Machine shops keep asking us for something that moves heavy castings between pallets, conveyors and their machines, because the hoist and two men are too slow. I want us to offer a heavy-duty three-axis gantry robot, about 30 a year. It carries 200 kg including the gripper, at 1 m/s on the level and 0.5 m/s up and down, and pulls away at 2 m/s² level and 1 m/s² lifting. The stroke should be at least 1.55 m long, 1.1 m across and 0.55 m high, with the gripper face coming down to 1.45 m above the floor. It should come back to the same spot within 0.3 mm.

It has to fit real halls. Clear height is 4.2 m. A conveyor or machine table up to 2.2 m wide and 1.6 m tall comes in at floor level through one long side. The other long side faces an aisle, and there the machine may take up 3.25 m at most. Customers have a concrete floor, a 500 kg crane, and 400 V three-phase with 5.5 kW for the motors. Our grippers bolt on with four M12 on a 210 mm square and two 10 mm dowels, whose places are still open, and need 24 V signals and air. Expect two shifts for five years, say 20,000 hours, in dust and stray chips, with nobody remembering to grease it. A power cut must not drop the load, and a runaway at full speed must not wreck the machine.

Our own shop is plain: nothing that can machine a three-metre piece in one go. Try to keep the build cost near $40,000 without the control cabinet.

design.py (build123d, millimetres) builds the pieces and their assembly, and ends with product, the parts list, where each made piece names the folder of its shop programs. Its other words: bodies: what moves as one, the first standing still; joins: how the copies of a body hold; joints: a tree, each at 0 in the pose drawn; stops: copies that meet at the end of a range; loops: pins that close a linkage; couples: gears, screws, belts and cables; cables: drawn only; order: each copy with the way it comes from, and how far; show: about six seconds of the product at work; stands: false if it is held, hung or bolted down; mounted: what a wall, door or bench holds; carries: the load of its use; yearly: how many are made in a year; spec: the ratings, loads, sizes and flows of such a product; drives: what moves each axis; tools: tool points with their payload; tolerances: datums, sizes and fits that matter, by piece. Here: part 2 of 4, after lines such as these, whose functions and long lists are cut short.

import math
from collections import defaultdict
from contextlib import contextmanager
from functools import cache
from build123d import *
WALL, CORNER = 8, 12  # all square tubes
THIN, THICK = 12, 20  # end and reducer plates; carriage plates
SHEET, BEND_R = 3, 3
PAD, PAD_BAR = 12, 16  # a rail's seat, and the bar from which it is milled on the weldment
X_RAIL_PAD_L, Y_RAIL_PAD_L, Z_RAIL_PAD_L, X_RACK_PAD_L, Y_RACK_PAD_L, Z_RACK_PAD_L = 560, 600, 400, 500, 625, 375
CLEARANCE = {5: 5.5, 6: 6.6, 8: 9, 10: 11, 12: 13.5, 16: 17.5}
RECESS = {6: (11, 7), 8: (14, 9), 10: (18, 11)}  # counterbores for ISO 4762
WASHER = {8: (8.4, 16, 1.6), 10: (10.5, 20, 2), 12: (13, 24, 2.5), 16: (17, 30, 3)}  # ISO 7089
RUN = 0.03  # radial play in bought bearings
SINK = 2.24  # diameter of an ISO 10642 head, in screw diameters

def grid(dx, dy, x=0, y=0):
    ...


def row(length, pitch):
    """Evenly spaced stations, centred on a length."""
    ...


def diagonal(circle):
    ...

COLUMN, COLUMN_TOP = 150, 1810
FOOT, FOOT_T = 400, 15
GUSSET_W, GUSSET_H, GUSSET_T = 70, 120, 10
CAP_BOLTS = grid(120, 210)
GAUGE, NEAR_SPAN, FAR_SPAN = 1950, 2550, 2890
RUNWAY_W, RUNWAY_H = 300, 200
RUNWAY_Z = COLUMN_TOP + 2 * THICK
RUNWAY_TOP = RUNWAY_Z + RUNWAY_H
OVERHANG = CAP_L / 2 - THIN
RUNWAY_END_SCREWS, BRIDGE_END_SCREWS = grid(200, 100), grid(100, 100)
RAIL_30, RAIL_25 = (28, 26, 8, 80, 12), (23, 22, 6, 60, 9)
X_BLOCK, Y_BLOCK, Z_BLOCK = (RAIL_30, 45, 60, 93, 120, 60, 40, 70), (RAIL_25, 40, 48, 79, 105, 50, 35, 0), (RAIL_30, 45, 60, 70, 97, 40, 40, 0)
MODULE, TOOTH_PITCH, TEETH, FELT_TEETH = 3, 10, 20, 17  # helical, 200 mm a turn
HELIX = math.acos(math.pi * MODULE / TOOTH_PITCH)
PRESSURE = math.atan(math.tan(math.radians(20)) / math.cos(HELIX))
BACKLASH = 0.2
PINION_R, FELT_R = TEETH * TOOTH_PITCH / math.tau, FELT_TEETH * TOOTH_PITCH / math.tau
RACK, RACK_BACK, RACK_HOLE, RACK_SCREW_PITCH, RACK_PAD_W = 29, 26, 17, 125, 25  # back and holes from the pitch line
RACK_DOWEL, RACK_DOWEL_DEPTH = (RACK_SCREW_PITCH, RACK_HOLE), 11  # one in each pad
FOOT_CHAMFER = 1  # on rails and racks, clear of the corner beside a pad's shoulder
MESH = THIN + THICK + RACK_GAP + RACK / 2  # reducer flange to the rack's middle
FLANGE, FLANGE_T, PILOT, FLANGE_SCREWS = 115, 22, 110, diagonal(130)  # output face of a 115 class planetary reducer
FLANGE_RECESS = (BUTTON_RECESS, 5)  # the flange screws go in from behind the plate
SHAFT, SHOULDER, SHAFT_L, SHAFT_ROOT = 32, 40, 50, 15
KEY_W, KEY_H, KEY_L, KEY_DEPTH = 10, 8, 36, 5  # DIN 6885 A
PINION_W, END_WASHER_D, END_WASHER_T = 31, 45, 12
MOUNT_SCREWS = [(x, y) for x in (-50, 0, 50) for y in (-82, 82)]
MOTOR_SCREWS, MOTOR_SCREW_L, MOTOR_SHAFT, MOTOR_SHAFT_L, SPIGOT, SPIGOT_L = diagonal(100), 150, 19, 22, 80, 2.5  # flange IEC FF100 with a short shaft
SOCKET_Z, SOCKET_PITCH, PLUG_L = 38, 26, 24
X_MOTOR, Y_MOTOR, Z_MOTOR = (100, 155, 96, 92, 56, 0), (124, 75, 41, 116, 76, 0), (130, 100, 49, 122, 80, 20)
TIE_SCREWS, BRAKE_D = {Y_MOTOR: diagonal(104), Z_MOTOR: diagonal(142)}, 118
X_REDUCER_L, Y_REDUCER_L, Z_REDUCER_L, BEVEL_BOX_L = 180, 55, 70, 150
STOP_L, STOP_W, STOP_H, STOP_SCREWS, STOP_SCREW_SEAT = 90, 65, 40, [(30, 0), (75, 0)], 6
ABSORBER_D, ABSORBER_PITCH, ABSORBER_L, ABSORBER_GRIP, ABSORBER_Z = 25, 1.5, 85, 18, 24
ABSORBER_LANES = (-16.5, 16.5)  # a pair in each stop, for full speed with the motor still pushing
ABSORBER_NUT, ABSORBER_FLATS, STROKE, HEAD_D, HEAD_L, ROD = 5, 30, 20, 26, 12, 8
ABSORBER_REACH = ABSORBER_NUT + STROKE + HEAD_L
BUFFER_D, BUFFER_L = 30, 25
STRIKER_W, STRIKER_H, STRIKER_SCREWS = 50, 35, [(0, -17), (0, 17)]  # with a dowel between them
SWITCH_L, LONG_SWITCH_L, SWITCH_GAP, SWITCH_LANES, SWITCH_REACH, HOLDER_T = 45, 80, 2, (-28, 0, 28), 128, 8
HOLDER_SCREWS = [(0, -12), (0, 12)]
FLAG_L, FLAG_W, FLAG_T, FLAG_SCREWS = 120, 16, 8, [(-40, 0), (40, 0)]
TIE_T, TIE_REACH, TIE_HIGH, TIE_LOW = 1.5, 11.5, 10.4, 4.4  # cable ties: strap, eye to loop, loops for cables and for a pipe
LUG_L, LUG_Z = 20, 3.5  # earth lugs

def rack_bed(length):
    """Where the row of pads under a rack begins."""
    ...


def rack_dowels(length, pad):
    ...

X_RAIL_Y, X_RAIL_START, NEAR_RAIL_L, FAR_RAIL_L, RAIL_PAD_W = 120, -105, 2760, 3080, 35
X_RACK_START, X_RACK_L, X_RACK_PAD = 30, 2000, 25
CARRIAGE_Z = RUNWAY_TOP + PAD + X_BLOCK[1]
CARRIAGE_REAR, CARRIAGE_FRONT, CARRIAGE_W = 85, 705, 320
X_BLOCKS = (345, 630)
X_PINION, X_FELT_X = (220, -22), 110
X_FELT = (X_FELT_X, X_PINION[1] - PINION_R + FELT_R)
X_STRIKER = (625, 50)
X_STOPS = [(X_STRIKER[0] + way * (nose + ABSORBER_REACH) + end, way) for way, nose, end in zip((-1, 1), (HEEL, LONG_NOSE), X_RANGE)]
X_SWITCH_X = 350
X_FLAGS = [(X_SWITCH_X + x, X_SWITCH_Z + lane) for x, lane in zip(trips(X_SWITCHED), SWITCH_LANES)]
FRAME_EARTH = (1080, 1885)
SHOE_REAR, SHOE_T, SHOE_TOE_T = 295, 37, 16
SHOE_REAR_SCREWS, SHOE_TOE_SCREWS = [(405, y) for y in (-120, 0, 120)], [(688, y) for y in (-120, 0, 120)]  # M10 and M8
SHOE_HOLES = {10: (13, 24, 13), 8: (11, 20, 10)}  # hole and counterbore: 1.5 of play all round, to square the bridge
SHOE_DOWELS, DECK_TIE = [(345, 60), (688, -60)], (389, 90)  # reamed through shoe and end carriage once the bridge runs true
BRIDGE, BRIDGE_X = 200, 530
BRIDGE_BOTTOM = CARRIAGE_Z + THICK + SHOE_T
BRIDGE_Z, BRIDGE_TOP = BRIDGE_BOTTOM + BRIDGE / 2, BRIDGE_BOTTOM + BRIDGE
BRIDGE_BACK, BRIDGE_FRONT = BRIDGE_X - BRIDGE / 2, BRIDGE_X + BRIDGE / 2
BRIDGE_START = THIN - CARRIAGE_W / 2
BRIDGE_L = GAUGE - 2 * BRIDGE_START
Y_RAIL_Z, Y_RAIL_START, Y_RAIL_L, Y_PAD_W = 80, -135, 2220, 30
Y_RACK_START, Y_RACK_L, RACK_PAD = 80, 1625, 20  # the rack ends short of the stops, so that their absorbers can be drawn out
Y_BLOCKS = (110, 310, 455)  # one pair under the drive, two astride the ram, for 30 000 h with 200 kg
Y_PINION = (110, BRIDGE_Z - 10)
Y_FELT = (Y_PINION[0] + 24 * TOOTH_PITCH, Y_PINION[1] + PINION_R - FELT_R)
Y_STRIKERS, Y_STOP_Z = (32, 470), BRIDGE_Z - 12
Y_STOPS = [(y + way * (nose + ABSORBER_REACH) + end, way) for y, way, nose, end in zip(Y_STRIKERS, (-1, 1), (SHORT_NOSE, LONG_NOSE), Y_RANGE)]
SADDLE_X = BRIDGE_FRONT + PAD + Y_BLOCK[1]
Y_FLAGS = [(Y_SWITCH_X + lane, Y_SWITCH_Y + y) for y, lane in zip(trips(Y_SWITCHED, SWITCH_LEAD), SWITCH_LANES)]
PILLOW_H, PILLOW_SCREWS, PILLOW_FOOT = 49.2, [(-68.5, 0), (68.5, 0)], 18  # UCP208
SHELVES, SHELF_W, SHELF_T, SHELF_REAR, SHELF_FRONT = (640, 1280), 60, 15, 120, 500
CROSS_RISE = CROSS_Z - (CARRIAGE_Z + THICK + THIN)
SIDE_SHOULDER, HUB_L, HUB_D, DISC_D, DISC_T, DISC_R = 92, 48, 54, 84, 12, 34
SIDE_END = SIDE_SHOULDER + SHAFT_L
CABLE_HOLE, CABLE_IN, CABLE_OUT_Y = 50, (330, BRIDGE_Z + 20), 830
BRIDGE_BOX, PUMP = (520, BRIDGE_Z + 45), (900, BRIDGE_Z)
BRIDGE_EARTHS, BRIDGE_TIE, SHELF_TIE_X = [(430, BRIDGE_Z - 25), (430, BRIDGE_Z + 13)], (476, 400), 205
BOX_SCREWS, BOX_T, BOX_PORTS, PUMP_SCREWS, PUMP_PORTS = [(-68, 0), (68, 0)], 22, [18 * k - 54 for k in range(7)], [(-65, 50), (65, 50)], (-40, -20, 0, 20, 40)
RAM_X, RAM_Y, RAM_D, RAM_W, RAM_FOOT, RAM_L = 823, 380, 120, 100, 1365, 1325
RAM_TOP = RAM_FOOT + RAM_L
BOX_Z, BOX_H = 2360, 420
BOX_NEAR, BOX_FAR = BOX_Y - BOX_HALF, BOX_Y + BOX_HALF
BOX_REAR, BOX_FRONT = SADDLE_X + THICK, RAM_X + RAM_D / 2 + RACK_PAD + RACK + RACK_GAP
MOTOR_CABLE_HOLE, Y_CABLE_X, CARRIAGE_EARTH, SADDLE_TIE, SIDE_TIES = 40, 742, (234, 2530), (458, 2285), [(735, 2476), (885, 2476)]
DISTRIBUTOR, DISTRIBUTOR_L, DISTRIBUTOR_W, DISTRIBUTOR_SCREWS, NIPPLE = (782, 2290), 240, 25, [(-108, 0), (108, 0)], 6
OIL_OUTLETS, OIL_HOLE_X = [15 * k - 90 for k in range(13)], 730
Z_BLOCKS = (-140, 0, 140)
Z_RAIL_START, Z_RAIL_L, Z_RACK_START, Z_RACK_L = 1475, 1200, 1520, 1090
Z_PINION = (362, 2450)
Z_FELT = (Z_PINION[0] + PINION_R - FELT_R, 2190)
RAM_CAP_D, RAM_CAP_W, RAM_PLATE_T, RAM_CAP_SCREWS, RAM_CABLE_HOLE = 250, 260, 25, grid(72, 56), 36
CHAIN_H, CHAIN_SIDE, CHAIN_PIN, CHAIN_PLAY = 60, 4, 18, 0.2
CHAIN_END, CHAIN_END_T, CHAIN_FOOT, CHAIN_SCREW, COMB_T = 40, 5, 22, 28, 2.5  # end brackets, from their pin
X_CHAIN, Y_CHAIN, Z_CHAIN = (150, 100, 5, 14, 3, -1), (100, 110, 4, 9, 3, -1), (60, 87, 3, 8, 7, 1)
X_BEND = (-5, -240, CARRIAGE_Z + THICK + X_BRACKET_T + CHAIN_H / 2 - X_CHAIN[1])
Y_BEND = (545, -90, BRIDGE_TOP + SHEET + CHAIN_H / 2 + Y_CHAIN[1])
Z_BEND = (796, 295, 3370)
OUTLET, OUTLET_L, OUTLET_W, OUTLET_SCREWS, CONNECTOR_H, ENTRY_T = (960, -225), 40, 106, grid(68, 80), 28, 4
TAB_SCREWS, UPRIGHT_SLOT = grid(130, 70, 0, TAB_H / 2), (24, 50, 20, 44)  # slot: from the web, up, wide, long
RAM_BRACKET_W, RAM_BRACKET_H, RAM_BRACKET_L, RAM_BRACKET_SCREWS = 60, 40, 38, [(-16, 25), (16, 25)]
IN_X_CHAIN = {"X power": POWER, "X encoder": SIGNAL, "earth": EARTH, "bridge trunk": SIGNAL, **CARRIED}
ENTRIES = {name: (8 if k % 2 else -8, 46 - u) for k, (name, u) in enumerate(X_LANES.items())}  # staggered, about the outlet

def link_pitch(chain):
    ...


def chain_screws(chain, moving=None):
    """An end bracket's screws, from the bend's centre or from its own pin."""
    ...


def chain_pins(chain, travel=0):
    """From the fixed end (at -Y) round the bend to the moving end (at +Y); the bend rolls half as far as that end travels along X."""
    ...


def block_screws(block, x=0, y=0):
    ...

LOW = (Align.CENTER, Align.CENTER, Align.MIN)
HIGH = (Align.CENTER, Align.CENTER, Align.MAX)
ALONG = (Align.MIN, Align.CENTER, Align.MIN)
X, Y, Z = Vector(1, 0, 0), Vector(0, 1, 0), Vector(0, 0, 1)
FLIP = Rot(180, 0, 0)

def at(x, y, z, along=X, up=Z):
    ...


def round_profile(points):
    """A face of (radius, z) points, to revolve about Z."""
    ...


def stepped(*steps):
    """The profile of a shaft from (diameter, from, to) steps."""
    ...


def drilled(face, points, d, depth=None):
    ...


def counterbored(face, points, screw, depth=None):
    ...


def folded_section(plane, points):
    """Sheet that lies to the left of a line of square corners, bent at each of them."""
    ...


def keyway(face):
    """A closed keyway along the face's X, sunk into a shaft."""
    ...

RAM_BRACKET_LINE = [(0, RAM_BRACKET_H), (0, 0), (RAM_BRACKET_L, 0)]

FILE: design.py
def make_z_chain_bracket():
    with BuildPart() as part:
        extrude(folded_section(Plane.YZ, RAM_BRACKET_LINE), RAM_BRACKET_W / 2, both=True)
        drilled(Pos(Z=SHEET), RAM_BRACKET_SCREWS, CLEARANCE[6], 5)
        drilled(at(0, 0, 0, X, -Y), [(x, Z_BEND[2] - z - RAM_TOP - RAM_PLATE_T) for z, x in chain_screws(Z_CHAIN, 1)], CLEARANCE[6], 5)
    return part.part


# ================================================================ bought: guides, racks and pinions
def rail_outline(rail, play=0.0):
    w, h = rail[0] / 2 + play, rail[1]
    half = [(w, 0), (w, h - 18), (w - 4, h - 14), (w - 4, h - 10), (w, h - 6), (w, h - 2 + play), (w - 2, h + play)]
    return half + [(-y, z) for y, z in half[::-1]]


def make_rail(rail, length):
    with BuildPart() as part:
        with BuildSketch(Plane.YZ) as section:
            Polygon(*rail_outline(rail), align=None)
            chamfer(section.vertices().group_by(Axis.Y)[0], FOOT_CHAMFER)
        extrude(amount=length)
        counterbored(Pos(Z=rail[1]), [(x, 0) for x in row(length, rail[3])], rail[2], rail[4])
    return part.part


def oil_port(block):
    return at(block[4] / 2, 0, block[1] - 10, Y, X)


def make_block(block):
    """About the foot of its rail: steel body, end caps with wipers, and at +X an oil cartridge or the port for an oil line."""
    rail, height, width, steel, length, _, _, cartridge = block
    with BuildPart() as part:
        with Locations((0, 0, 6)):
            Box(steel, width, height - 6, align=LOW)
            Box(length, width - 2, height - 8, align=LOW)
        if cartridge:
            with Locations((length / 2, 0, 7)):
                Box(cartridge, width - 4, height - 10, align=ALONG)
        else:
            drilled(oil_port(block), [(0, 0)], 5, 7)
        with BuildSketch(Plane.YZ):
            Polygon(*rail_outline(rail, RUN), align=None)
        extrude(amount=length + cartridge, both=True, mode=Mode.SUBTRACT)
        drilled(Pos(Z=height), block_screws(block), rail[2], rail[2] + 2)
    return part.part


def make_rack(length, pad):
    """Pitch line on Y = 0, teeth toward -Y, a gap at every 10 mm half way up."""
    with BuildPart() as part:
        lean, flank = RACK * math.tan(HELIX), math.tan(PRESSURE)
        tip, root = TOOTH_PITCH / 4 - MODULE * flank, TOOTH_PITCH / 4 + 1.25 * MODULE * flank
        teeth = [((k + 0.5) * TOOTH_PITCH + u + lean / 2, v) for k in range(-2, int(length / TOOTH_PITCH) + 2)
                 for u, v in ((-root, 1.25 * MODULE), (-tip, -MODULE), (tip, -MODULE), (root, 1.25 * MODULE))]
        with BuildSketch():
            Polygon(*teeth, (teeth[-1][0], RACK_BACK), (teeth[0][0], RACK_BACK), align=None)
        extrude(amount=math.hypot(RACK, lean), dir=(-lean, 0, RACK))
        with BuildSketch(Plane.YZ) as bar:
            with Locations((RACK_BACK, 0)):
                Rectangle(2 * RACK, RACK, align=(Align.MAX, Align.MIN))
            chamfer(bar.vertices().group_by(Axis.X)[-1], FOOT_CHAMFER)
        extrude(amount=length, mode=Mode.INTERSECT)
        with Locations(*((x, RACK_HOLE, RACK) for x in row(length, RACK_SCREW_PITCH))):
            CounterBoreHole(CLEARANCE[8] / 2, 7.5, RECESS[8][1])
        drilled(Pos(Z=RACK), rack_dowels(length, pad), 8)  # reamed together with the pads
    return part.part


def helical_teeth(teeth, width):
    """Involute teeth about the rack's middle plane, with a tooth on +Y there."""
    r = teeth * TOOTH_PITCH / math.tau
    base, root, twist = r * math.cos(PRESSURE), r - 1.25 * MODULE, width * math.tan(HELIX) / r

    def involute(radius):
        angle = math.acos(min(base / radius, 1))
        return math.tan(angle) - angle

    def flank(k, side, radius):
        angle = math.pi / 2 - twist / 2 + k * math.tau / teeth + side * ((TOOTH_PITCH / 2 - BACKLASH) / 2 / r + involute(r) - involute(radius))
        return radius * math.cos(angle), radius * math.sin(angle)

    radii = [root, base, (base + r) / 2, r, r + MODULE / 2, r + MODULE]
    with BuildSketch() as section:
        with BuildLine():
            for k in range(teeth):
                for side in (-1, 1):
                    Spline(*(flank(k, side, radius) for radius in radii))
                Line(flank(k, -1, radii[-1]), flank(k, 1, radii[-1]))
                Line(flank(k, 1, root), flank(k + 1, -1, root))
        make_face()
    face = section.face().moved(Pos(Z=-MESH - width / 2))
    return Solid.extrude_linear_with_rotation(face, (0, 0, 0), (0, 0, width), math.degrees(twist))


PINION_END = -MESH - PINION_W / 2 - 1


def make_pinion():
    """About the reducer's flange face; the hub stands 1 mm past the shaft's end."""
    with BuildPart() as part:
        add(helical_teeth(TEETH, PINION_W))
        revolve(stepped((52, PINION_END, -SHAFT_ROOT)), Axis.Z)
        Hole(SHAFT / 2, 100)
        Box(SHAFT / 2 - KEY_DEPTH + KEY_H + 0.3, KEY_W, 200, align=(Align.MIN, Align.CENTER, Align.CENTER), mode=Mode.SUBTRACT)
    return part.part


def make_felt_pinion():
    with BuildPart() as part:
        add(helical_teeth(FELT_TEETH, RACK - 1))
        Hole(6 + RUN, 100)
    return part.part


def make_felt_axle():
    with BuildPart() as part:  # drilled for the oil
        seat, low = -THIN - THICK, -MESH - RACK / 2 + 0.4
        revolve(stepped((18, low - 5, low), (12, low, low + RACK - 0.8), (18, low + RACK - 0.8, seat), (10, seat, -THIN)), Axis.Z)
        drilled(Pos(Z=-THIN), [(0, 0)], 2.5, MESH - THIN)
        drilled(at(0, 0, -MESH, Y, X), [(0, 0)], 2, 7)
        drilled(Pos(Z=-THIN), [(0, 0)], 5, 7)
        extrude(hexagon(6, low - 5), 5, mode=Mode.SUBTRACT)
    return part.part


ELBOW = at(16, 0, 8, Y, X)  # where the oil line leaves its fitting


def make_oil_elbow():
    with BuildPart() as part:
        revolve(stepped((5, -5, 0), (10, 0, 13)), Axis.Z)
        with Locations(ELBOW):
            Cylinder(4.5, ELBOW.position.X, align=HIGH)
        drilled(ELBOW, [(0, 0)], 2.5, ELBOW.position.X + 1)
        drilled(at(0, 0, -5, X, -Z), [(0, 0)], 2.5, 13)
    return part.part


def make_key():
    with BuildPart() as part:
        with BuildSketch(Plane.XY.offset(-KEY_DEPTH)):
            SlotOverall(KEY_L, KEY_W)
        extrude(amount=KEY_H)
    return part.part


# ================================================================ bought: reducers (gear teeth undrawn)
BEARING_D, BEARING_W, BEARING_Z, CUP_LIP = 68, 19, -8, 58  # taper roller bearings 32008, two on every shaft
# The outputs' second bearings, behind the bevel wheel or the planet carrier
REAR_BEARINGS = {"x": CROSS_RISE + 37, "far": CROSS_RISE + 47, "y": Y_REDUCER_L - SPIGOT_L - BEARING_W, "z": Z_REDUCER_L - SPIGOT_L - BEARING_W}
SIDE_BEARINGS, BEVEL = (47, 68), [(0, 25), (24.5, 25), (34.5, 35), (34.5, 44), (0, 44)]
GEAR_ROOM, CARRIER, SUN, SUN_L, SUN_SHANK = 84, 80, 12, 40, 10
CLAMP = at(14, 4, -17.5, X, Y)  # seat of the input hub's clamp screw, from the motor's flange face
ACCESS = CLAMP * Pos(Z=48)  # the screw plug over it
SIDE = at(0, 0, CROSS_RISE, Z, -Y)  # the cross shaft's axis in a right-angle unit


def make_ring(outer, inner, width):
    with BuildPart() as part:
        Cylinder(outer / 2, width, align=LOW)
        Hole(inner / 2)
    return part.part


def make_bearing(outer, inner, width):
    with BuildPart() as part:
        Cylinder(outer / 2, width, align=LOW)
        Hole(inner / 2 + RUN)
        with BuildSketch(Plane.XY, Plane.XY.offset(width)):
            Circle((3 * outer + inner) / 8)
            Circle((outer + 3 * inner) / 8, mode=Mode.SUBTRACT)
        extrude(amount=0.5, both=True, mode=Mode.SUBTRACT)  # seals
    return part.part


def output_face():
    """Pilot, square flange and bearing seat, the same on all four units."""
    with BuildSketch() as square:
        Rectangle(FLANGE, FLANGE)
        chamfer(square.vertices(), 5)
    extrude(square.sketch, FLANGE_T)
    revolve(stepped((PILOT - 0.03, 1 - THIN, 0)), Axis.Z)
    revolve(stepped((CUP_LIP, -THIN, BEARING_Z), (BEARING_D, BEARING_Z, BEARING_Z + BEARING_W), (GEAR_ROOM, BEARING_Z + BEARING_W, FLANGE_T)), Axis.Z, mode=Mode.SUBTRACT)
    drilled(Pos(Z=FLANGE_T), FLANGE_SCREWS, 8, FLANGE_T)


def make_reducer_flange():
    with BuildPart() as part:
        output_face()
    return part.part


def make_ring_gear(length, rear):
    """The motor's spigot closes the rear bearing's seat."""
    with BuildPart() as part:
        seam = (FLANGE_T + length) / 2
        revolve(stepped((114, FLANGE_T, seam - 0.5), (112, seam - 0.5, seam + 0.5), (114, seam + 0.5, length)), Axis.Z)
        revolve(stepped((GEAR_ROOM, FLANGE_T, rear), (BEARING_D, rear, length - 3), (SPIGOT, length - 3, length)), Axis.Z, mode=Mode.SUBTRACT)
    return part.part


def make_angle_housing(length, rear, motor):
    with BuildPart() as part:
        output_face()
        with BuildSketch(Plane.XY.offset(FLANGE_T)):
            Rectangle(FLANGE, FLANGE)
            with Locations(*grid(FLANGE, FLANGE)):
                RectangleRounded(38, 38, 7, mode=Mode.SUBTRACT)  # flutes over the flange's threads
        extrude(amount=length - FLANGE_T)
        with Locations(SIDE * Pos(Z=FLANGE / 2)):
            Cylinder(38, SIDE_SHOULDER - 3 - FLANGE / 2, align=LOW)
        lip = rear + BEARING_W
        revolve(stepped((GEAR_ROOM, FLANGE_T, rear), (BEARING_D, rear, lip), (CUP_LIP, lip, lip + 5)), Axis.Z, mode=Mode.SUBTRACT)
        if motor:
            revolve(stepped((GEAR_ROOM, lip + 2, length - 12), (30 + 2 * RUN, length - 12, length - 3), (SPIGOT, length - 3, length)), Axis.Z, mode=Mode.SUBTRACT)
            drilled(Pos(Z=length), MOTOR_SCREWS, 6, 14)
            drilled(Pos(Z=length) * ACCESS, [(0, 0)], 12, 20)
        first, last = SIDE_BEARINGS[0], SIDE_BEARINGS[1] + BEARING_W
        bore = Solid.revolve(stepped((72, 0, first), (BEARING_D, first, last), (CUP_LIP, last, SIDE_SHOULDER)), 360, Axis.Z)
        add(bore.moved(SIDE), mode=Mode.SUBTRACT)
    return part.part


def output_shaft(rear):
    """Keyed stub and both journals."""
    front, inner = BEARING_Z - RUN, BEARING_Z + BEARING_W + RUN
    revolve(stepped((SHAFT, -SHAFT_ROOT - SHAFT_L, -SHAFT_ROOT), (46, -SHAFT_ROOT, front), (SHOULDER, front, inner), (46, inner, rear - RUN),
                    (SHOULDER, rear - RUN, rear + BEARING_W - 0.5)), Axis.Z)
    keyway(at(SHAFT / 2, 0, -SHAFT_ROOT - SHAFT_L / 2, Z, X))
    drilled(at(0, 0, -SHAFT_ROOT - SHAFT_L, X, -Z), [(0, 0)], 12, 26)


def make_carrier_shaft(length, rear):
    """In one piece with the planet carrier, which lies between the bearings; the sun wheel comes in through its rear journal."""
    with BuildPart() as part:
        output_shaft(rear)
        revolve(stepped((CARRIER, BEARING_Z + BEARING_W + 3, rear - 3)), Axis.Z)
        revolve(stepped((SUN + 1, length - SUN_L - 1, length - MOTOR_SHAFT_L - 1), (MOTOR_SHAFT + 5, length - MOTOR_SHAFT_L - 1, length)), Axis.Z, mode=Mode.SUBTRACT)
    return part.part


def make_bevel_shaft(rear, side):
    """In one piece with its bevel wheel. That lies below the cross shaft (-1) in the X reducer, where the shaft ends in the
    planet carrier, and above it (+1) in the bevel box, so that both pinions turn the same way."""
    with BuildPart() as part:
        output_shaft(rear)
        revolve(round_profile([(r, CROSS_RISE + side * z) for r, z in BEVEL]), Axis.Z)
        if side < 0:
            lip, top = rear + BEARING_W, X_REDUCER_L - 27
            revolve(stepped((SHOULDER, rear, lip + 4), (CARRIER, lip + 4, top)), Axis.Z)
            drilled(Pos(Z=top), [(0, 0)], SUN + 1, 12)
    return part.part


def make_side_shaft():
    with BuildPart() as part:
        low, high = SIDE_BEARINGS[0] - RUN, SIDE_BEARINGS[1] + BEARING_W + RUN
        revolve(round_profile(BEVEL), Axis.Z)
        revolve(stepped((46, 44, low), (SHOULDER, low, high), (46, high, SIDE_SHOULDER), (SHAFT, SIDE_SHOULDER, SIDE_END)), Axis.Z)
        keyway(at(SHAFT / 2, 0, SIDE_END - SHAFT_L / 2, Z, X))
    return part.part


def make_sun_wheel():
    """Its shank is shrunk into the rotor's shaft; about the motor's flange face."""
    with BuildPart() as part:
        revolve(stepped((SUN, -SUN_L, -MOTOR_SHAFT_L), (SUN_SHANK, -MOTOR_SHAFT_L, -5)), Axis.Z)
    return part.part


def make_sun_shaft():
    """Sun wheel and clamp hub, about the motor's flange face."""
    with BuildPart() as part:
        revolve(stepped((SUN, -38, -26), (42, -26, -12 - RUN), (30, -12 - RUN, -4)), Axis.Z)
        Hole(MOTOR_SHAFT / 2, MOTOR_SHAFT_L)
        with Locations((0, 0, -23)):
            Box(25, 1.5, 23, align=ALONG, mode=Mode.SUBTRACT)  # slit
        drilled(CLAMP, [(0, 0)], 5, 25)
        drilled(CLAMP, [(0, 0)], CLEARANCE[5], 4)
        with Locations(CLAMP):
            Cylinder(4.75, 20, align=LOW, mode=Mode.SUBTRACT)
    return part.part


# ================================================================ bought
def socket_reach(motor):
    return motor[0] / 2 + 14


MOTOR_SCREW_SEAT = MOTOR_SCREW_L - 12


def make_motor_case(motor):
    width, length, stack, stator, _, brake = motor
    with BuildPart() as part:
        with BuildSketch():
            if motor == Y_MOTOR:
                Circle(width / 2)
            else:
                RectangleRounded(width, width, 25 if motor == Z_MOTOR else 8)
        extrude(amount=length)
        if motor == X_MOTOR:
            with BuildSketch(Plane.XY.offset(length)):
                RectangleRounded(130, 130, 8)  # encoder housing
            extrude(amount=-36)
        fillet(part.edges().group_by(Axis.Z)[-1], 3)
        revolve(stepped((SPIGOT - 0.03, -SPIGOT_L, 0)), Axis.Z)
        with Locations((socket_reach(motor) + 12, 0, SOCKET_Z)):
            Box(32, 2 * SOCKET_PITCH, 22, align=(Align.MAX, Align.CENTER, Align.MIN))
        drilled(Pos(socket_reach(motor), 0, SOCKET_Z), [(0, -SOCKET_PITCH / 2), (0, SOCKET_PITCH / 2)], 17, 9)
        wall, end = stack + 10, Pos(Z=length)
        revolve(stepped((CUP_LIP, -3, -1), (26, -1, 1), (37, 1, 8), (stator, 8, wall), (26, wall, wall + 5), (20, wall + 5, wall + 6),
                        (BRAKE_D if brake else 86, wall + 6, length - 4)), Axis.Z, mode=Mode.SUBTRACT)
        drilled(end, [(0, 0)], 56, 2)
        extrude(hexagon(10, length - 2), -1, mode=Mode.SUBTRACT)  # the plug over the encoder's screw
        if motor == X_MOTOR:
            counterbored(end, MOTOR_SCREWS, 6, length - MOTOR_SCREW_SEAT)
        else:
            drilled(end, TIE_SCREWS[motor], *RECESS[6])
            with Locations(Pos(Z=length - RECESS[6][1])), Locations(*TIE_SCREWS[motor]):
                Cylinder(5, 6, align=LOW)  # heads of the screws that close the case
            with BuildSketch(Plane(end)) as sockets, Locations(*TIE_SCREWS[motor]):
                RegularPolygon(2.5, 6, major_radius=False)
            extrude(sockets.sketch, -4.5, mode=Mode.SUBTRACT)
    return part.part


def make_stator(motor):
    return make_ring(motor[3], motor[4] + 1, motor[2])


def make_rotor(motor):
    _, _, stack, _, rotor, brake = motor
    with BuildPart() as part:
        wall = stack + 10
        revolve(stepped((MOTOR_SHAFT, -MOTOR_SHAFT_L, 0), (25, 0, 8 + RUN), (28, 8 + RUN, 11), (rotor, 11, wall - 3), (19, wall - 3, wall - RUN), (17, wall - RUN, wall + 15 + brake)), Axis.Z)
        if motor != X_MOTOR:
            with BuildSketch(Plane.XY.offset(11), Plane.XY.offset(wall - 3)) as hollows:  # they leave a web, and save inertia
                Circle(rotor / 2 - 10)
                Circle(15, mode=Mode.SUBTRACT)
            extrude(hollows.sketch, stack / 2 - 6, both=True, mode=Mode.SUBTRACT)
            drilled(Pos(Z=-MOTOR_SHAFT_L) * FLIP, [(0, 0)], SUN_SHANK, MOTOR_SHAFT_L - 4)
    return part.part


def make_plug():
    with BuildPart() as part:  # keyed round plug with its union nut
        revolve(stepped((17, -8, 0), (22, 0, 12), (17, 12, PLUG_L)), Axis.Z)
    return part.part


def make_tool_socket():
    with BuildPart() as part:  # it opens flush in the tool face
        revolve(stepped((16, -RAM_PLATE_T, 0), (14, 0, PLUG_L)), Axis.Z)
        extrude(hexagon(19, 0), 6)
        revolve(round_profile([(4, -RAM_PLATE_T), (6, -RAM_PLATE_T), (6, -15), (4, -15)]), Axis.Z, mode=Mode.SUBTRACT)
    return part.part


def make_air_coupling():
    with BuildPart() as part:  # the tool's own fitting takes the rest of the port's thread
        revolve(stepped((16, -10, 0), (15, 0, PLUG_L)), Axis.Z)
        extrude(hexagon(19, 0), 8)
        Hole(3, 2 * PLUG_L)
    return part.part


# ================================================================ bought: cross shaft fittings
HUB_THREADS, HUB_WAYS = diagonal(2 * DISC_R)[::3], diagonal(2 * DISC_R)[1:3]


def make_coupling_hub():
    """About its flange face, with the keyway at +X."""
    with BuildPart() as part:
        revolve(stepped((DISC_D, 0, 10), (HUB_D, 10, HUB_L)), Axis.Z)
        Hole(SHAFT / 2)
        Box(SHAFT / 2 - KEY_DEPTH + KEY_H + 0.3, KEY_W, 200, align=(Align.MIN, Align.CENTER, Align.CENTER), mode=Mode.SUBTRACT)
        drilled(Pos(), HUB_THREADS, 6)
        drilled(Pos(), HUB_WAYS, 12)
        drilled(at(HUB_D / 2, 0, SHAFT_L / 2, Z, X), [(0, 0)], 8, 9)
    return part.part


HUB_CLAMPS = [at(21.5, 6, z, X, Y) for z in (22, 38)]


def make_clamp_hub():
    """Grips its plain stub at any angle and depth: here the two X pinions are brought into phase."""
    with BuildPart() as part:
        revolve(stepped((DISC_D, 0, 10), (HUB_D, 10, HUB_L)), Axis.Z)
        Hole(SHAFT / 2)
        with Locations((0, 0, 12)):
            Box(HUB_D, 2, HUB_L, align=ALONG, mode=Mode.SUBTRACT)
            Box(HUB_D, HUB_D, 2, align=ALONG, mode=Mode.SUBTRACT)
        drilled(Pos(), HUB_THREADS, 6, 10)
        drilled(Pos(), HUB_WAYS, 12)
        for seat in HUB_CLAMPS:
            drilled(seat, [(0, 0)], 6, 30)
            drilled(seat, [(0, 0)], CLEARANCE[6], 6)
            with Locations(seat):
                Cylinder(RECESS[6][0] / 2, 20, align=LOW, mode=Mode.SUBTRACT)
    return part.part


def make_disc_pack():
    with BuildPart() as part:
        Cylinder(DISC_D / 2, DISC_T, align=LOW)
        Hole(18)
        counterbored(Pos(Z=DISC_T), HUB_WAYS, 6)
        counterbored(FLIP, HUB_WAYS, 6)
    return part.part


def make_pillow_block():
    """About the shaft, which runs along Z; the foot lies toward -Y."""
    with BuildPart() as part:
        with BuildSketch():
            Circle(PILLOW_H)
            Polygon((-55, -PILLOW_H), (55, -PILLOW_H), (44, 10), (-44, 10), align=None)
        extrude(amount=15, both=True)
        with Locations((0, -PILLOW_H)):
            Box(184, PILLOW_FOOT, 54, align=(Align.CENTER, Align.MIN, Align.CENTER))
        Hole(30 + RUN, 30)
        drilled(at(0, PILLOW_FOOT - PILLOW_H, 0, X, Y), PILLOW_SCREWS, 17, PILLOW_FOOT)
    return part.part


def make_bearing_insert():
    with BuildPart() as part:
        revolve(stepped((60, -15 - RUN, 15 + RUN), (54, 15 + RUN, 32)), Axis.Z)
        Hole(SHOULDER / 2)
        drilled(at(27, 0, 24, Z, X), [(0, 0)], 8, 9)
    return part.part


# ================================================================ bought: chains and fittings
def chain_sides(chain, inner, outline, pins):
    """Two side plates: inner ones carry the pins, outer ones the eyes. Gives the clear width between them."""
    half = chain[0] / 2 - inner * (CHAIN_SIDE + CHAIN_PLAY)
    for side in (-1, 1):
        extrude(outline.moved(Pos(Z=side * half)), CHAIN_SIDE, dir=Z * -side)
        face = at(0, 0, side * half, X, Z * side)
        if inner:
            with Locations(face), Locations(*pins):
                Cylinder(CHAIN_PIN / 2, CHAIN_SIDE - 1, align=LOW)
        else:
            drilled(face, pins, CHAIN_PIN + CHAIN_PLAY, CHAIN_SIDE)
    return 2 * (half - CHAIN_SIDE)


def make_chain_link(chain, inner):
    with BuildPart() as part:
        pitch = link_pitch(chain)
        with BuildSketch(mode=Mode.PRIVATE) as outline, Locations((pitch / 2, 0)):
            SlotCenterToCenter(pitch, CHAIN_H)
        clear = chain_sides(chain, inner, outline.sketch, [(0, 0), (pitch, 0)])
        with Locations(*((pitch / 2, side * (CHAIN_H / 2 - 6)) for side in (-1, 1))):
            Box(min(0.45 * pitch, pitch - 42), 4, clear)  # crossbars
    return part.part


def make_chain_end(chain, moving):
    with BuildPart() as part:
        with BuildSketch(mode=Mode.PRIVATE) as outline:
            Circle(CHAIN_H / 2)
            Rectangle(CHAIN_END, CHAIN_H, align=(Align.MIN, Align.CENTER))
        clear, side = chain_sides(chain, moving, outline.sketch, [(0, 0)]), chain[5] if moving else -1
        with Locations((CHAIN_END - CHAIN_FOOT / 2, side * (CHAIN_H - CHAIN_END_T) / 2)):
            Box(CHAIN_FOOT, CHAIN_END_T, clear)
        with Locations(*((CHAIN_END - COMB_T / 2, side * (CHAIN_H / 2 + 5.2) / 2, z - clear / 2 - 15) for z in row(clear + 30, 8)[1:-1])):
            Box(COMB_T, CHAIN_H / 2 - 5.2, 5)  # the comb to which the cables are tied
        drilled(at(0, 0, 0, X, Y), chain_screws(chain), CLEARANCE[6], CHAIN_H)
    return part.part


def make_buffer():
    with BuildPart() as part:
        revolve(stepped((8, -10, 0), (BUFFER_D, 0, BUFFER_L)), Axis.Z)
        fillet(part.edges().sort_by(Axis.Z)[-1], 4)
    return part.part


def make_absorber():
    with BuildPart() as part:
        revolve(stepped((ABSORBER_D, -ABSORBER_L, 0)), Axis.Z)
        extrude(hexagon(ABSORBER_FLATS, 0), ABSORBER_NUT)
        drilled(Pos(Z=ABSORBER_NUT), [(0, 0)], ROD + 2 * RUN, 3 * STROKE)
    return part.part

def make_absorber_plunger():
    with BuildPart() as part:
        revolve(stepped((ROD, -STROKE, ABSORBER_REACH - HEAD_L), (HEAD_D, ABSORBER_REACH - HEAD_L, ABSORBER_REACH)), Axis.Z)
        fillet(part.edges().sort_by(Axis.Z)[-1], 3)
    return part.part


def make_switch(length):
    with BuildPart() as part:
        Cylinder(6, length, align=LOW)
    return part.part


def make_distribution_box():
    with BuildPart() as part:
        Box(156, 36, BOX_T - 8, align=LOW)
        with Locations(*((x, 0, BOX_T - 8) for x in BOX_PORTS)):
            Cylinder(7, 8, align=LOW)
        drilled(Pos(), BOX_SCREWS, CLEARANCE[6])
    return part.part


def make_oil_pump():
    with BuildPart() as part:
        with Locations((0, 50)):
            Box(150, 30, 6, align=LOW)
        with Locations((0, 35)):
            Box(106, 60, 100, align=LOW)
        with Locations(at(0, 5, 52, X, -Y)):
            Cylinder(46, 90, align=LOW)  # reservoir
        with Locations(*(Pos(x, 35, 100) for x in PUMP_PORTS)):
            Cylinder(5, 8, align=LOW)
        drilled(Pos(), PUMP_SCREWS, CLEARANCE[6])
    return part.part


def make_oil_distributor():
    """Its outlets face -Y and its inlet +X"""
    with BuildPart() as part:
        half = DISTRIBUTOR_W / 2
        Box(DISTRIBUTOR_L, DISTRIBUTOR_W, DISTRIBUTOR_W, align=LOW)
        with Locations(at(DISTRIBUTOR_L / 2, 0, half, Y, X), *(at(x, -half, half, X, -Y) for x in OIL_OUTLETS)):
            Cylinder(4.5, NIPPLE, align=LOW)
        drilled(Pos(), DISTRIBUTOR_SCREWS, CLEARANCE[6])
    return part.part


def make_entry_plate():
    """Shuts the connector's wiring room and lies flush in the tray's floor; each cable passes a membrane that seals and grips it"""
    with BuildPart() as part:
        Box(OUTLET_L + 44, OUTLET_W + 12, ENTRY_T, align=HIGH)
        with BuildSketch():
            RectangleRounded(OUTLET_L - 1, OUTLET_W - 1, 8)
        extrude(amount=SHEET)
        drilled(Pos(), OUTLET_SCREWS, CLEARANCE[6])
        for name, spot in ENTRIES.items():
            drilled(Pos(Z=SHEET), [spot], IN_X_CHAIN[name])
    return part.part


def make_connector():
    with BuildPart() as part:  # the cabinet's cables plug in from below
        Box(OUTLET_L + 44, OUTLET_W + 12, 4, align=LOW)
        Box(OUTLET_L + 10, OUTLET_W + 12, CONNECTOR_H, align=LOW)
        Box(OUTLET_L, OUTLET_W, CONNECTOR_H - 8, align=LOW, mode=Mode.SUBTRACT)
        drilled(Pos(), OUTLET_SCREWS, CLEARANCE[6])
    return part.part


def make_grommet():
    with BuildPart() as part:
        revolve(stepped((CABLE_HOLE + 8, -WALL - 2, -WALL), (CABLE_HOLE, -WALL, 0), (CABLE_HOLE + 8, 0, 2)), Axis.Z)
        Hole(CABLE_HOLE / 2 - 2)
    return part.part


def make_slot_grommet():
    with BuildPart() as part:
        wide, long = UPRIGHT_SLOT[2:]
        with BuildSketch(Plane.XY, Plane.XY.offset(-SHEET - 1.5)):
            SlotOverall(long + 6, wide + 6)
        extrude(amount=1.5)
        with BuildSketch():
            SlotOverall(long, wide)
        extrude(amount=-SHEET)
        with BuildSketch():
            SlotOverall(long - 3, wide - 3)
        extrude(amount=2 * SHEET, both=True, mode=Mode.SUBTRACT)
    return part.part


def make_cable_tie(width, height):
    """Its eye lies at the origin and its loop toward +X; the cables run along Y"""
    with BuildPart() as part:
        with BuildSketch(Plane.XZ), Locations((TIE_REACH + width / 2, TIE_T + height / 2)):
            RectangleRounded(width + 2 * TIE_T, height + 2 * TIE_T, height / 2 + TIE_T - 0.1)
            RectangleRounded(width, height, height / 2 - 0.1, mode=Mode.SUBTRACT)
        extrude(amount=3.8, both=True)
        with Locations((-7, 0)):
            Box(7 + TIE_REACH + height / 2 + 0.5, 12, TIE_T, align=ALONG)
        drilled(Pos(Z=TIE_T), [(0, 0)], CLEARANCE[6])
    return part.part


def make_earth_lug():
    with BuildPart() as part:
        with BuildSketch(), Locations((3, 0)):
            SlotCenterToCenter(6, 12)
        extrude(amount=1)
        with Locations(at(LUG_L, 0, LUG_Z, Y, X)):
            Cylinder(3.2, 12, align=HIGH)
        drilled(Pos(Z=1), [(0, 0)], 6.4)
    return part.part


# ================================================================ standard fasteners
def hexagon(flats, z):
    with BuildSketch(Plane.XY.offset(z)) as sketch:
        RegularPolygon(flats / 2, 6, major_radius=False)
    return sketch.sketch


@cache
def make_screw(standard, d, length):
    with BuildPart() as part:
        shank = [(0, -length), (d / 2 - 0.6, -length), (d / 2, 0.6 - length)]
        if standard == "ISO4762":
            head, key = {5: (8.5, 4), 6: (10, 5), 8: (13, 6), 10: (16, 8), 12: (18, 10), 16: (24, 14)}[d]
            revolve(round_profile([*shank, (d / 2, 0), (head / 2, 0), (head / 2, 0.9 * d), (head / 2 - 0.1 * d, d), (0, d)]), Axis.Z)
            extrude(hexagon(key, d), -0.55 * d, mode=Mode.SUBTRACT)
        elif standard == "ISO7380":
            head, high = 1.75 * d, 0.55 * d
            revolve(round_profile([*shank, (d / 2, 0), (head / 2, 0), (head / 2, 0.15 * high), (0.42 * head, 0.55 * high), (0.24 * head, high), (0, high)]), Axis.Z)
            extrude(hexagon({6: 4, 8: 5}[d], high), -0.35 * d, mode=Mode.SUBTRACT)
        elif standard == "ISO10642":
            revolve(round_profile([*shank, (d / 2, (1 - SINK) * d / 2), (SINK * d / 2, 0), (0, 0)]), Axis.Z)
            extrude(hexagon({5: 3, 12: 8}[d], 0), -0.44 * d, mode=Mode.SUBTRACT)
        else:
            revolve(round_profile([*shank, (d / 2, 0), (0, 0)]), Axis.Z)
            extrude(hexagon(d / 2, 0), -d / 2, mode=Mode.SUBTRACT)
    return part.part


def make_nut(d, flats, height, collar=0):
    with BuildPart() as part:
        extrude(hexagon(flats, 0), height)
        if collar:
            Cylinder(0.47 * flats, height + collar, align=LOW)
        Hole(d / 2)
    return part.part


def make_dowel(d, length):
    with BuildPart() as part:
        Cylinder(d / 2, length, align=LOW)
        chamfer(part.edges().filter_by(GeomType.CIRCLE), d / 10)
    return part.part


# ================================================================ layout: each copy's place, body and step of assembly
places, bodies, joins, steps = defaultdict(list), defaultdict(list), [], [[]]


def copy(piece, body, spots):
    """Records copies of a piece on a body, and gives their names."""
    names = []
    for spot in spots if isinstance(spots, list) else [spots]:
        places[piece].append(spot)
        names.append(f"{piece}-{len(places[piece])}")
    bodies[body] += names
    return names


def step(names, way=None, travel=60, path=None):
    move = {"path": [list(v) for v in path]} if path else {"from": list(way), "travel": travel} if way else {}
    steps[-1].append({"put": names, **move})
    return names


def put(piece, body, spots, way=None, travel=60, weld=None, press=None):
    names = step(copy(piece, body, spots), way, travel)
    for kind, others in (("weld", weld), ("press", press)):
        joins.extend([name, other, kind] for name in names for other in others or [])
    return names


@contextmanager
def group(name, way=None, travel=300, path=None):
    """What is put inside is built aside, and then goes on as one."""
    steps.append([])
    yield
    inner = steps.pop()
    steps[-1].append({"group": name, "steps": inner})
    step(["@" + name], way, travel, path)


def normal(face):
    return Plane(face).z_dir


def on(face, points, z=0):
    return [face * Pos(x, y, z) for x, y in points]


SCREW_NAMES = {"ISO4762": "Cap screw", "ISO7380": "Button screw", "ISO10642": "Countersunk screw", "ISO4026": "Set screw"}
screw_sizes = {}


def screws(d, length, body, face, points, z=0, standard="ISO4762", washer=False, travel=None):
    """Screws whose heads bear z above a face; all but the earth screws and those with nuts are set with medium thread locker."""
    if washer:
        put(f"Washer M{d}", body, on(face, points, z), normal(face), 20)
        z += WASHER[d][2]
    name = f"{SCREW_NAMES[standard]} M{d}x{length}"
    screw_sizes[name] = (standard, d, length)
    put(name, body, on(face, points, z), normal(face), travel or length + 20)


def buttons(length, body, face, points, z):
    screws(6, length, body, face, points, z, "ISO7380")


def bolts(body, face, points, above, below):
    """Button screws with self-locking nuts, through what lies above and below a face."""
    buttons(20, body, face, points, above)
    put("Nut M6", body, [spot * FLIP for spot in on(face, points, -below)], -normal(face), 15)


def fit_tie(piece, body, face):
    put(piece, body, face, normal(face), 20)
    buttons(10, body, face, [(0, 0)], TIE_T)


def fit_lug(body, face):
    """On a spot that is masked from the paint."""
    put("Earth lug", body, face, normal(face), 20)
    buttons(10, body, face, [(0, 0)], 1)


def end_for_end(pads, length):
    """Brings a row's shoulder to the other side of its rail."""
    return pads * Pos(X=length) * Rot(Z=180)


def weld_pads(body, tube, face, length, pitch, piece, last=None):
    """Stitch-welded. The weldment is stress-relieved and straightened before the seats are cut."""
    return [put(piece if x + pitch <= length else last, body, face * Pos(X=x), normal(face), weld=tube) for x in range(0, length, pitch)]


def weld_rack_pads(body, tube, face, length, *pads):
    """Close beside a rail pad they go on after it, with a seam on the teeth's side only: the mesh presses their back edge onto the tube."""
    start, bed = rack_bed(length)
    return weld_pads(body, tube, face * Pos(X=start), bed, *pads)


def fit_rail(piece, body, face, rail, length):
    """It is pushed against its pad's shoulder while the screws are tightened."""
    put(piece, body, face, normal(face))
    screws(rail[2], 25, body, face, [(x, 0) for x in row(length, rail[3])], rail[1] - rail[4])


def fit_rack(piece, body, face, length, pitch, pads):
    put(piece, body, face, normal(face))
    screws(8, 30, body, face, [(x, RACK_HOLE) for x in row(length, RACK_SCREW_PITCH)], RACK - RECESS[8][1])
    for spot, pad in zip(on(face, rack_dowels(length, pitch), -RACK_DOWEL_DEPTH), pads):
        put("Dowel 8x40", body, spot, normal(face), press=pad)


def fit_stop(body, pad):
    face = pad * Pos(Z=THIN)
    put("Stop block", body, face, normal(face))
    screws(8, 25, body, face, STOP_SCREWS, STOP_SCREW_SEAT, "ISO7380", travel=70)
    for lane in ABSORBER_LANES:
        nose = face * at(0, lane, ABSORBER_Z, Z, -X)
        step(copy("Shock absorber", body, nose) + copy("Absorber plunger", body, nose), normal(nose), ABSORBER_L + 10)


def fit_striker(piece, body, back, plate):
    put("Dowel 10x30", body, back * Pos(Z=-15), -normal(back), 30, press=plate)
    put(piece, body, back, -normal(back))
    screws(8, 25, body, back, STRIKER_SCREWS, THICK - RECESS[8][1])


def fit_flags(body, faces):
    for face in faces:
        put("Switch flag", body, face, normal(face), 20)
        screws(5, 16, body, face, FLAG_SCREWS, FLAG_T, "ISO10642")


def fit_switch_holder(body, face, tip):
    lanes = [(SWITCH_REACH + lane, 0) for lane in SWITCH_LANES]
    put("Switch holder", body, face, normal(face), 30)
    screws(6, 16, body, face, HOLDER_SCREWS, HOLDER_T)
    put("Proximity switch", body, on(face, lanes, tip), normal(face), 30)
    put("Lock nut", body, on(face, lanes, HOLDER_T), normal(face), 70)


def fit_felt(axis, body, frame):
    step(copy("Felt axle", body, frame) + copy("Felt pinion", f"{axis} felt", frame), -normal(frame), 40)
    put("Oil elbow", body, OIL_ELBOWS[axis], normal(frame), 20)


def into_mesh(frame, lift=200):
    """A helical pinion comes down beside its rack and is then pushed into mesh."""
    return [Plane(frame).y_dir * -6.5, normal(frame) * lift]


def fit_reducer(axis, body, frame, plate, turn, parts, holes=MOUNT_SCREWS):
    """The reducer on its slotted plate, with the pinion keyed and bolted to its shaft."""
    up, wheel, seat = normal(frame), f"{axis} pinion", frame * Rot(Z=turn)
    with group(f"{axis} pinion unit", path=into_mesh(frame, 100)):
        put(plate, body, seat * Pos(Z=-THIN))
        step([name for piece, carrier, spot in parts for name in copy(piece, carrier, frame * spot)], up, 90)
        screws(8, 20, body, frame * FLIP, FLANGE_SCREWS, THIN - FLANGE_RECESS[1], "ISO7380")
        key = frame * at(SHAFT / 2, 0, -SHAFT_ROOT - SHAFT_L / 2, Z, X)
        put("Key", wheel, key, normal(key), 20)
        put("Pinion", wheel, frame, -up, 70)
        end = frame * at(0, 0, PINION_END, X, -Z)
        put("End washer", wheel, end, -up, 20)
        screws(12, 30, wheel, end, [(0, 0)], END_WASHER_T, "ISO10642")
    screws(8, 25, body, seat, holes, washer=True)


def motor_parts(axis, body, face, motor):
    name, wall, brake = f"{axis.upper()} motor", motor[2] + 10, motor[5]
    fixed = [("case", 0), ("stator", 9), ("front bearing", 1), ("rear bearing", wall), ("encoder", wall + 6 + brake)] + [("brake", wall + 6)] * bool(brake)
    return [(f"{name} {part}", body, face * Pos(Z=z)) for part, z in fixed] + [(f"{name} rotor", f"{axis} rotor", face)]


def gear_motor_parts(axis, length, motor, turn):
    name, face = f"{axis.upper()} reducer", Pos(Z=length)
    return [(f"{name} flange", "carriage", Pos()), (f"{name} ring gear", "carriage", Pos()), *((f"{name} bearing", "carriage", Pos(Z=z)) for z in (BEARING_Z, REAR_BEARINGS[axis])),
            (f"{name} output", f"{axis} pinion", Pos()), (f"{name} input", f"{axis} rotor", face), *motor_parts(axis, "carriage", face * Rot(Z=turn), motor)]


def angle_parts(name, axis, turn):
    bearings = [Pos(Z=BEARING_Z), Pos(Z=REAR_BEARINGS[axis]), *(turn * SIDE * Pos(Z=z) for z in SIDE_BEARINGS)]
    return [(f"{name} housing", "bridge", turn), *((f"{name} bearing", "bridge", spot) for spot in bearings),
            (f"{name} output", f"{axis} pinion", Pos()), (f"{name} side shaft", "cross shaft", turn * SIDE)]


def fit_plugs(body, face, motor):
    put("Motor plug", body, [face * at(socket_reach(motor), side * SOCKET_PITCH / 2, SOCKET_Z, X, -Z) for side in (-1, 1)], -normal(face), 12)


def fit_x_motor():
    hub = X_MOTOR_FACE * Rot(Z=-X_MOTOR_TURN)
    step([name for part in motor_parts("x", "bridge", X_MOTOR_FACE, X_MOTOR) for name in copy(*part)], Z, 40)
    joins.append(["X motor rotor-1", "X reducer input-1", "clamp"])
    screws(6, MOTOR_SCREW_L, "bridge", X_MOTOR_FACE, MOTOR_SCREWS, MOTOR_SCREW_SEAT)
    screws(5, 16, "x rotor", hub * CLAMP, [(0, 0)], travel=70)
    screws(12, 10, "bridge", hub * ACCESS, [(0, 0)], standard="ISO4026")
    fit_plugs("bridge", X_MOTOR_FACE, X_MOTOR)


def fit_hub(face):
    """A coupling hub on its key; face is the shaft's end, looking back along it."""
    key = face * at(SHAFT / 2, 0, SHAFT_L / 2, Z, X)
    put("Key", "cross shaft", key, normal(key), 20)
    put("Coupling hub", "cross shaft", face, -normal(face), 60)
    screws(8, 8, "cross shaft", key, [(0, 0)], KEY_H - KEY_DEPTH + 8, "ISO4026")


def fit_clamp_hub(face, stub):
    joins.append([*put("Clamp hub", "cross shaft", face, -normal(face), 60), stub, "clamp"])
    for seat in HUB_CLAMPS:
        screws(6, 20, "cross shaft", face * seat, [(0, 0)])


# Each chain: its sizes, its plane, the bodies at its fixed and its moving end, and which way the axis takes that end
CHAINS = {"x": (X_CHAIN, at(*X_BEND, X, -Y), "frame", "bridge", 1), "y": (Y_CHAIN, at(*Y_BEND, Y, X), "bridge", "carriage", 1), "z": (Z_CHAIN, at(*Z_BEND, -Z, X), "carriage", "ram", -1)}


@cache
def links(axis):
    """Each link's body, and its place about its first pin."""
    chain, frame, *_ = CHAINS[axis]
    pins = chain_pins(chain)
    return [(f"{axis} link {k + 1}", frame * at(*a, b - a)) for k, (a, b) in enumerate(zip(pins, pins[1:]))]


def fit_chain(axis):
    chain, frame, fixed, moving, _ = CHAINS[axis]
    name, pins = f"{axis.upper()} chain", chain_pins(chain)
    inside = [n for k, (body, spot) in enumerate(links(axis)) for n in copy(f"{name} {'outer' if k % 2 else 'inner'} link", body, spot)]
    step(copy(f"{name} fixed end", fixed, frame * Pos(pins[0])) + inside + copy(f"{name} moving end", moving, frame * Pos(pins[-1])), Z, 400)
    seat, holes = frame * at(0, -chain[1] - CHAIN_H / 2, 0, X, Y), chain_screws(chain, 0)
    if axis == "x":
        bolts(fixed, seat, holes, CHAIN_END_T, SHEET)
    elif axis == "y":
        buttons(16, fixed, seat, holes, CHAIN_END_T)  # into the bridge tube
    else:
        bolts(fixed, seat * FLIP, holes, SHEET, CHAIN_END_T)  # heads outside


def fix_moving_end(axis, bracket=SHEET):
    chain, frame, _, moving, _ = CHAINS[axis]
    bolts(moving, frame * at(0, chain[1] + chain[5] * CHAIN_H / 2, 0, X, Y * -chain[5]), chain_screws(chain, 1), CHAIN_END_T, bracket)


RUNWAYS = [("Near", "x", 0, NEAR_SPAN, NEAR_RAIL_L), ("Far", "far", GAUGE, FAR_SPAN, FAR_RAIL_L)]
X_FRAMES = [at(X_PINION[0], y + X_PINION[1], CARRIAGE_Z + THICK + THIN, -X, Z) for y in (0, GAUGE)]
X_FELT_FRAMES = [at(X_FELT[0], y + X_FELT[1], CARRIAGE_Z + THICK + THIN, -X, Z) for y in (0, GAUGE)]
Y_FRAME, Y_FELT_FRAME = (at(BOX_REAR + THIN, *spot, Y, X) for spot in (Y_PINION, Y_FELT))
Z_FRAME, Z_FELT_FRAME = (at(BOX_FRONT + THICK + THIN, *spot, -Z, X) for spot in (Z_PINION, Z_FELT))
X_MOTOR_TURN, Z_MOTOR_TURN = 180, 90  # to bring the sockets to the cables
X_MOTOR_FACE = X_FRAMES[0] * Pos(Z=X_REDUCER_L) * Rot(Z=X_MOTOR_TURN)
Y_MOTOR_FACE = Y_FRAME * Pos(Z=Y_REDUCER_L)
Z_MOTOR_FACE = Z_FRAME * Pos(Z=Z_REDUCER_L) * Rot(Z=Z_MOTOR_TURN)
CROSS_ENDS = [X_FRAMES[0] * SIDE, X_FRAMES[1] * Rot(Z=180) * SIDE]
OIL_ELBOWS = {axis: frame * Pos(Z=-THIN) * Rot(Z=turn) for axis, frame, turn in (("x", X_FELT_FRAMES[0], -90), ("far", X_FELT_FRAMES[1], 90), ("y", Y_FELT_FRAME, 0), ("z", Z_FELT_FRAME, 90))}
FRAME_LUG, CARRIAGE_LUG = at(FRAME_EARTH[0], -RUNWAY_W / 2, FRAME_EARTH[1], -X, -Y), at(SADDLE_X, *CARRIAGE_EARTH, Z, -X)
BRIDGE_LUGS = [at(BRIDGE_BACK, *spot, way, -X) for spot, way in zip(BRIDGE_EARTHS, (-Z, -Y))]
Y_RAILS = [at(BRIDGE_FRONT, Y_RAIL_START, BRIDGE_Z + k * Y_RAIL_Z, Y, X) for k in (-1, 1)]
Z_RAILS = [at(RAM_X, RAM_Y + k * RAM_W / 2, Z_RAIL_START, Z, Y * k) for k in (-1, 1)]
Y_BLOCK_SPOTS = [rail * Pos(y - Y_RAIL_START, 0, PAD) for rail in Y_RAILS for y in Y_BLOCKS]
Z_BLOCK_SPOTS = [rail * Pos(BOX_Z + z - Z_RAIL_START, 0, PAD) for rail in Z_RAILS for z in Z_BLOCKS]
Y_BLOCK_ELBOWS = [spot * oil_port(Y_BLOCK) for spot in Y_BLOCK_SPOTS]
Z_BLOCK_ELBOWS = [at(*(spot * oil_port(Z_BLOCK)).position, -X, Z) for spot in Z_BLOCK_SPOTS]
DISTRIBUTOR_FACE = at(DISTRIBUTOR[0], BOX_FAR, DISTRIBUTOR[1], Z, Y)


def lay_frame():
    for side, _, y, span, rail_length in RUNWAYS:
        for x in (0, span):
            with group(f"column {len(places['Foot plate']) + 1}", Z):  # MAG fillet welds
                foot = put("Foot plate", "frame", Pos(x, y))
                tube = put("Column tube", "frame", at(x, y, FOOT_T, Z, X), Z, weld=foot)
                put("Gusset", "frame", [Pos(x, y, FOOT_T) * Rot(Z=a) * at(COLUMN / 2, GUSSET_T / 2, 0, X, -Y) for a in range(0, 360, 90)], Z, weld=foot + tube)
                put("Column cap", "frame", Pos(x, y, COLUMN_TOP), Z, weld=tube)
        rails = [Pos(X_RAIL_START, y + k * X_RAIL_Y, RUNWAY_TOP) for k in (-1, 1)]
        rack = at(X_RACK_START + X_RACK_L, y + X_PINION[1] - PINION_R, RUNWAY_TOP, -X, Z)
        stops = [at(x, y + X_STRIKER[1], RUNWAY_TOP, X * way, Z) for x, way in X_STOPS]
        rear = at(-OVERHANG, y, RUNWAY_Z + RUNWAY_H / 2, -Y, -X)
        with group(f"{side.lower()} runway", Z):
            tube = put(f"{side} runway", "frame", Pos(-OVERHANG, y, RUNWAY_Z + RUNWAY_H / 2))
            put("Runway bulkhead", "frame", rear * Pos(Z=-THIN), -X, weld=tube)
            put("Runway seat", "frame", [Pos(x, y, COLUMN_TOP + THICK) for x in (0, span)], -Z, weld=tube)
            put("Stop pad", "frame", stops, Z, weld=tube)
            for face in (rails[0], end_for_end(rails[1], rail_length)):
                weld_pads("frame", tube, face, rail_length, X_RAIL_PAD_L, "X rail pad", f"{side} rail pad")
            pads = weld_rack_pads("frame", tube, rack, X_RACK_L, X_RACK_PAD_L, "X rack pad")
            put("Runway front plate", "frame", at(span + OVERHANG, y, RUNWAY_Z, Y, X), X, weld=tube)
        for x in (0, span):
            screws(16, 40, "frame", Pos(x, y, COLUMN_TOP) * FLIP, CAP_BOLTS, washer=True)
        for rail in rails:
            fit_rail(f"{side} rail", "frame", rail * Pos(Z=PAD), RAIL_30, rail_length)
        fit_rack("X rack", "frame", rack * Pos(Z=X_RACK_PAD), X_RACK_L, X_RACK_PAD_L, pads)
        put("X block", "bridge", [Pos(x, y + k * X_RAIL_Y, RUNWAY_TOP + PAD) * Rot(Z=a) for x, a in zip(X_BLOCKS, (0, 180)) for k in (-1, 1)], -X, 850)
        put("Runway rear plate", "frame", rear * Pos(Y=-RUNWAY_H / 2), -X)
        screws(8, 25, "frame", rear, RUNWAY_END_SCREWS, THIN)
        for stop in stops:
            fit_stop("frame", stop)
    fit_flags("frame", [at(x, RUNWAY_W / 2, z, X, Y) for x, z in X_FLAGS])
    fit_lug("frame", FRAME_LUG)


def lay_bridge():
    for (side, axis, y, _, _), felt in zip(RUNWAYS, X_FELT_FRAMES):
        with group(f"{side.lower()} end carriage", path=into_mesh(felt)):
            plate = put("End carriage", "bridge", Pos(X_PINION[0], y + X_PINION[1], CARRIAGE_Z))
            fit_striker("Long striker", "bridge", Pos(X_STRIKER[0], y + X_STRIKER[1], CARRIAGE_Z), plate)
            fit_felt(axis, "bridge", felt)
        screws(8, 20, "bridge", Pos(0, y, CARRIAGE_Z), [p for x in X_BLOCKS for k in (-1, 1) for p in block_screws(X_BLOCK, x, k * X_RAIL_Y)], THICK - RECESS[8][1])
    rack = at(BRIDGE_FRONT, Y_RACK_START, Y_PINION[1] + PINION_R, Y, X)
    stops = [at(BRIDGE_FRONT, y, Y_STOP_Z, Y * way, X) for y, way in Y_STOPS]
    far_end = at(BRIDGE_X, BRIDGE_START + BRIDGE_L, BRIDGE_Z, X, Y)
    with group("bridge weldment", Z):
        tube = put("Bridge tube", "bridge", at(BRIDGE_X, BRIDGE_START, BRIDGE_Z, Y, X))
        put("Bridge bulkhead", "bridge", far_end * Pos(Z=-THIN), Y, weld=tube)
        put("Stop pad", "bridge", stops, X, weld=tube)
        for rail in Y_RAILS:  # the shoulders lie below the rails and carry them
            weld_pads("bridge", tube, end_for_end(rail, Y_RAIL_L), Y_RAIL_L, Y_RAIL_PAD_L, "Y rail pad", "Y rail end pad")
        pads = weld_rack_pads("bridge", tube, rack, Y_RACK_L, Y_RACK_PAD_L, "Y rack pad", "Y rack end pad")
        put("Bridge shoe", "bridge", [Pos(BRIDGE_X, y, CARRIAGE_Z + THICK) for y in (0, GAUGE)], -Z, weld=tube)
        put("Bearing shelf", "bridge", [Pos(SHELF_REAR, y, BRIDGE_BOTTOM - SHELF_T) for y in SHELVES], -Z, weld=tube)
        put("Bridge near plate", "bridge", at(BRIDGE_X, BRIDGE_START, BRIDGE_BOTTOM, X, -Y), -Y, weld=tube)
    for k, y in enumerate((0, GAUGE)):
        joint = Pos(0, y, CARRIAGE_Z + THICK)
        screws(10, 45, "bridge", joint, SHOE_REAR_SCREWS, SHOE_T - SHOE_HOLES[10][2], washer=True)
        screws(8, 20, "bridge", joint, SHOE_TOE_SCREWS, SHOE_TOE_T - SHOE_HOLES[8][2], washer=True)
        put("Dowel 10x30", "bridge", on(joint, SHOE_DOWELS, -15), Z, press=[f"End carriage-{k + 1}", f"Bridge shoe-{k + 1}"])
    for rail in Y_RAILS:
        fit_rail("Y rail", "bridge", rail * Pos(Z=PAD), RAIL_25, Y_RAIL_L)
    fit_rack("Y rack", "bridge", rack * Pos(Z=RACK_PAD), Y_RACK_L, Y_RACK_PAD_L, pads)
    put("Y block", "carriage", Y_BLOCK_SPOTS, Y, 2100)
    put("Oil elbow", "carriage", Y_BLOCK_ELBOWS, Y, 15)
    put("Bridge far plate", "bridge", far_end, Y)
    screws(8, 25, "bridge", far_end, BRIDGE_END_SCREWS, THIN)
    for stop in stops:
        fit_stop("bridge", stop)
    fit_flags("bridge", [at(x, y, BRIDGE_BOTTOM, Y, -Z) for x, y in Y_FLAGS])
    fit_switch_holder("bridge", at(X_SWITCH_X, CARRIAGE_W / 2, CARRIAGE_Z + THICK / 2, -Z, Y), RUNWAY_W / 2 + FLAG_T + SWITCH_GAP - CARRIAGE_W / 2)
    for piece, spot, holes, length, seat in (("Distribution box", BRIDGE_BOX, BOX_SCREWS, 25, BOX_T - 8), ("Oil pump", PUMP, PUMP_SCREWS, 16, 6)):
        back = at(BRIDGE_BACK, *spot, -Y, -X)
        put(piece, "bridge", back, -X)
        screws(6, length, "bridge", back, holes, seat)
    put("Grommet", "bridge", at(BRIDGE_BACK, *CABLE_IN, Y, -X), -X, 20)
    put("Grommet", "bridge", Pos(Y_BEND[0], CABLE_OUT_Y, BRIDGE_TOP), Z, 20)
    for lug in BRIDGE_LUGS:
        fit_lug("bridge", lug)
    fit_tie("Wide cable tie", "bridge", at(*DECK_TIE, BRIDGE_BOTTOM, -X))
    fit_tie("Cable tie", "bridge", at(*BRIDGE_TIE, BRIDGE_BOTTOM, -X, -Z))
    for y in SHELVES:
        fit_tie("Pipe tie", "bridge", at(SHELF_TIE_X, y, BRIDGE_BOTTOM - SHELF_T, -X, -Z))
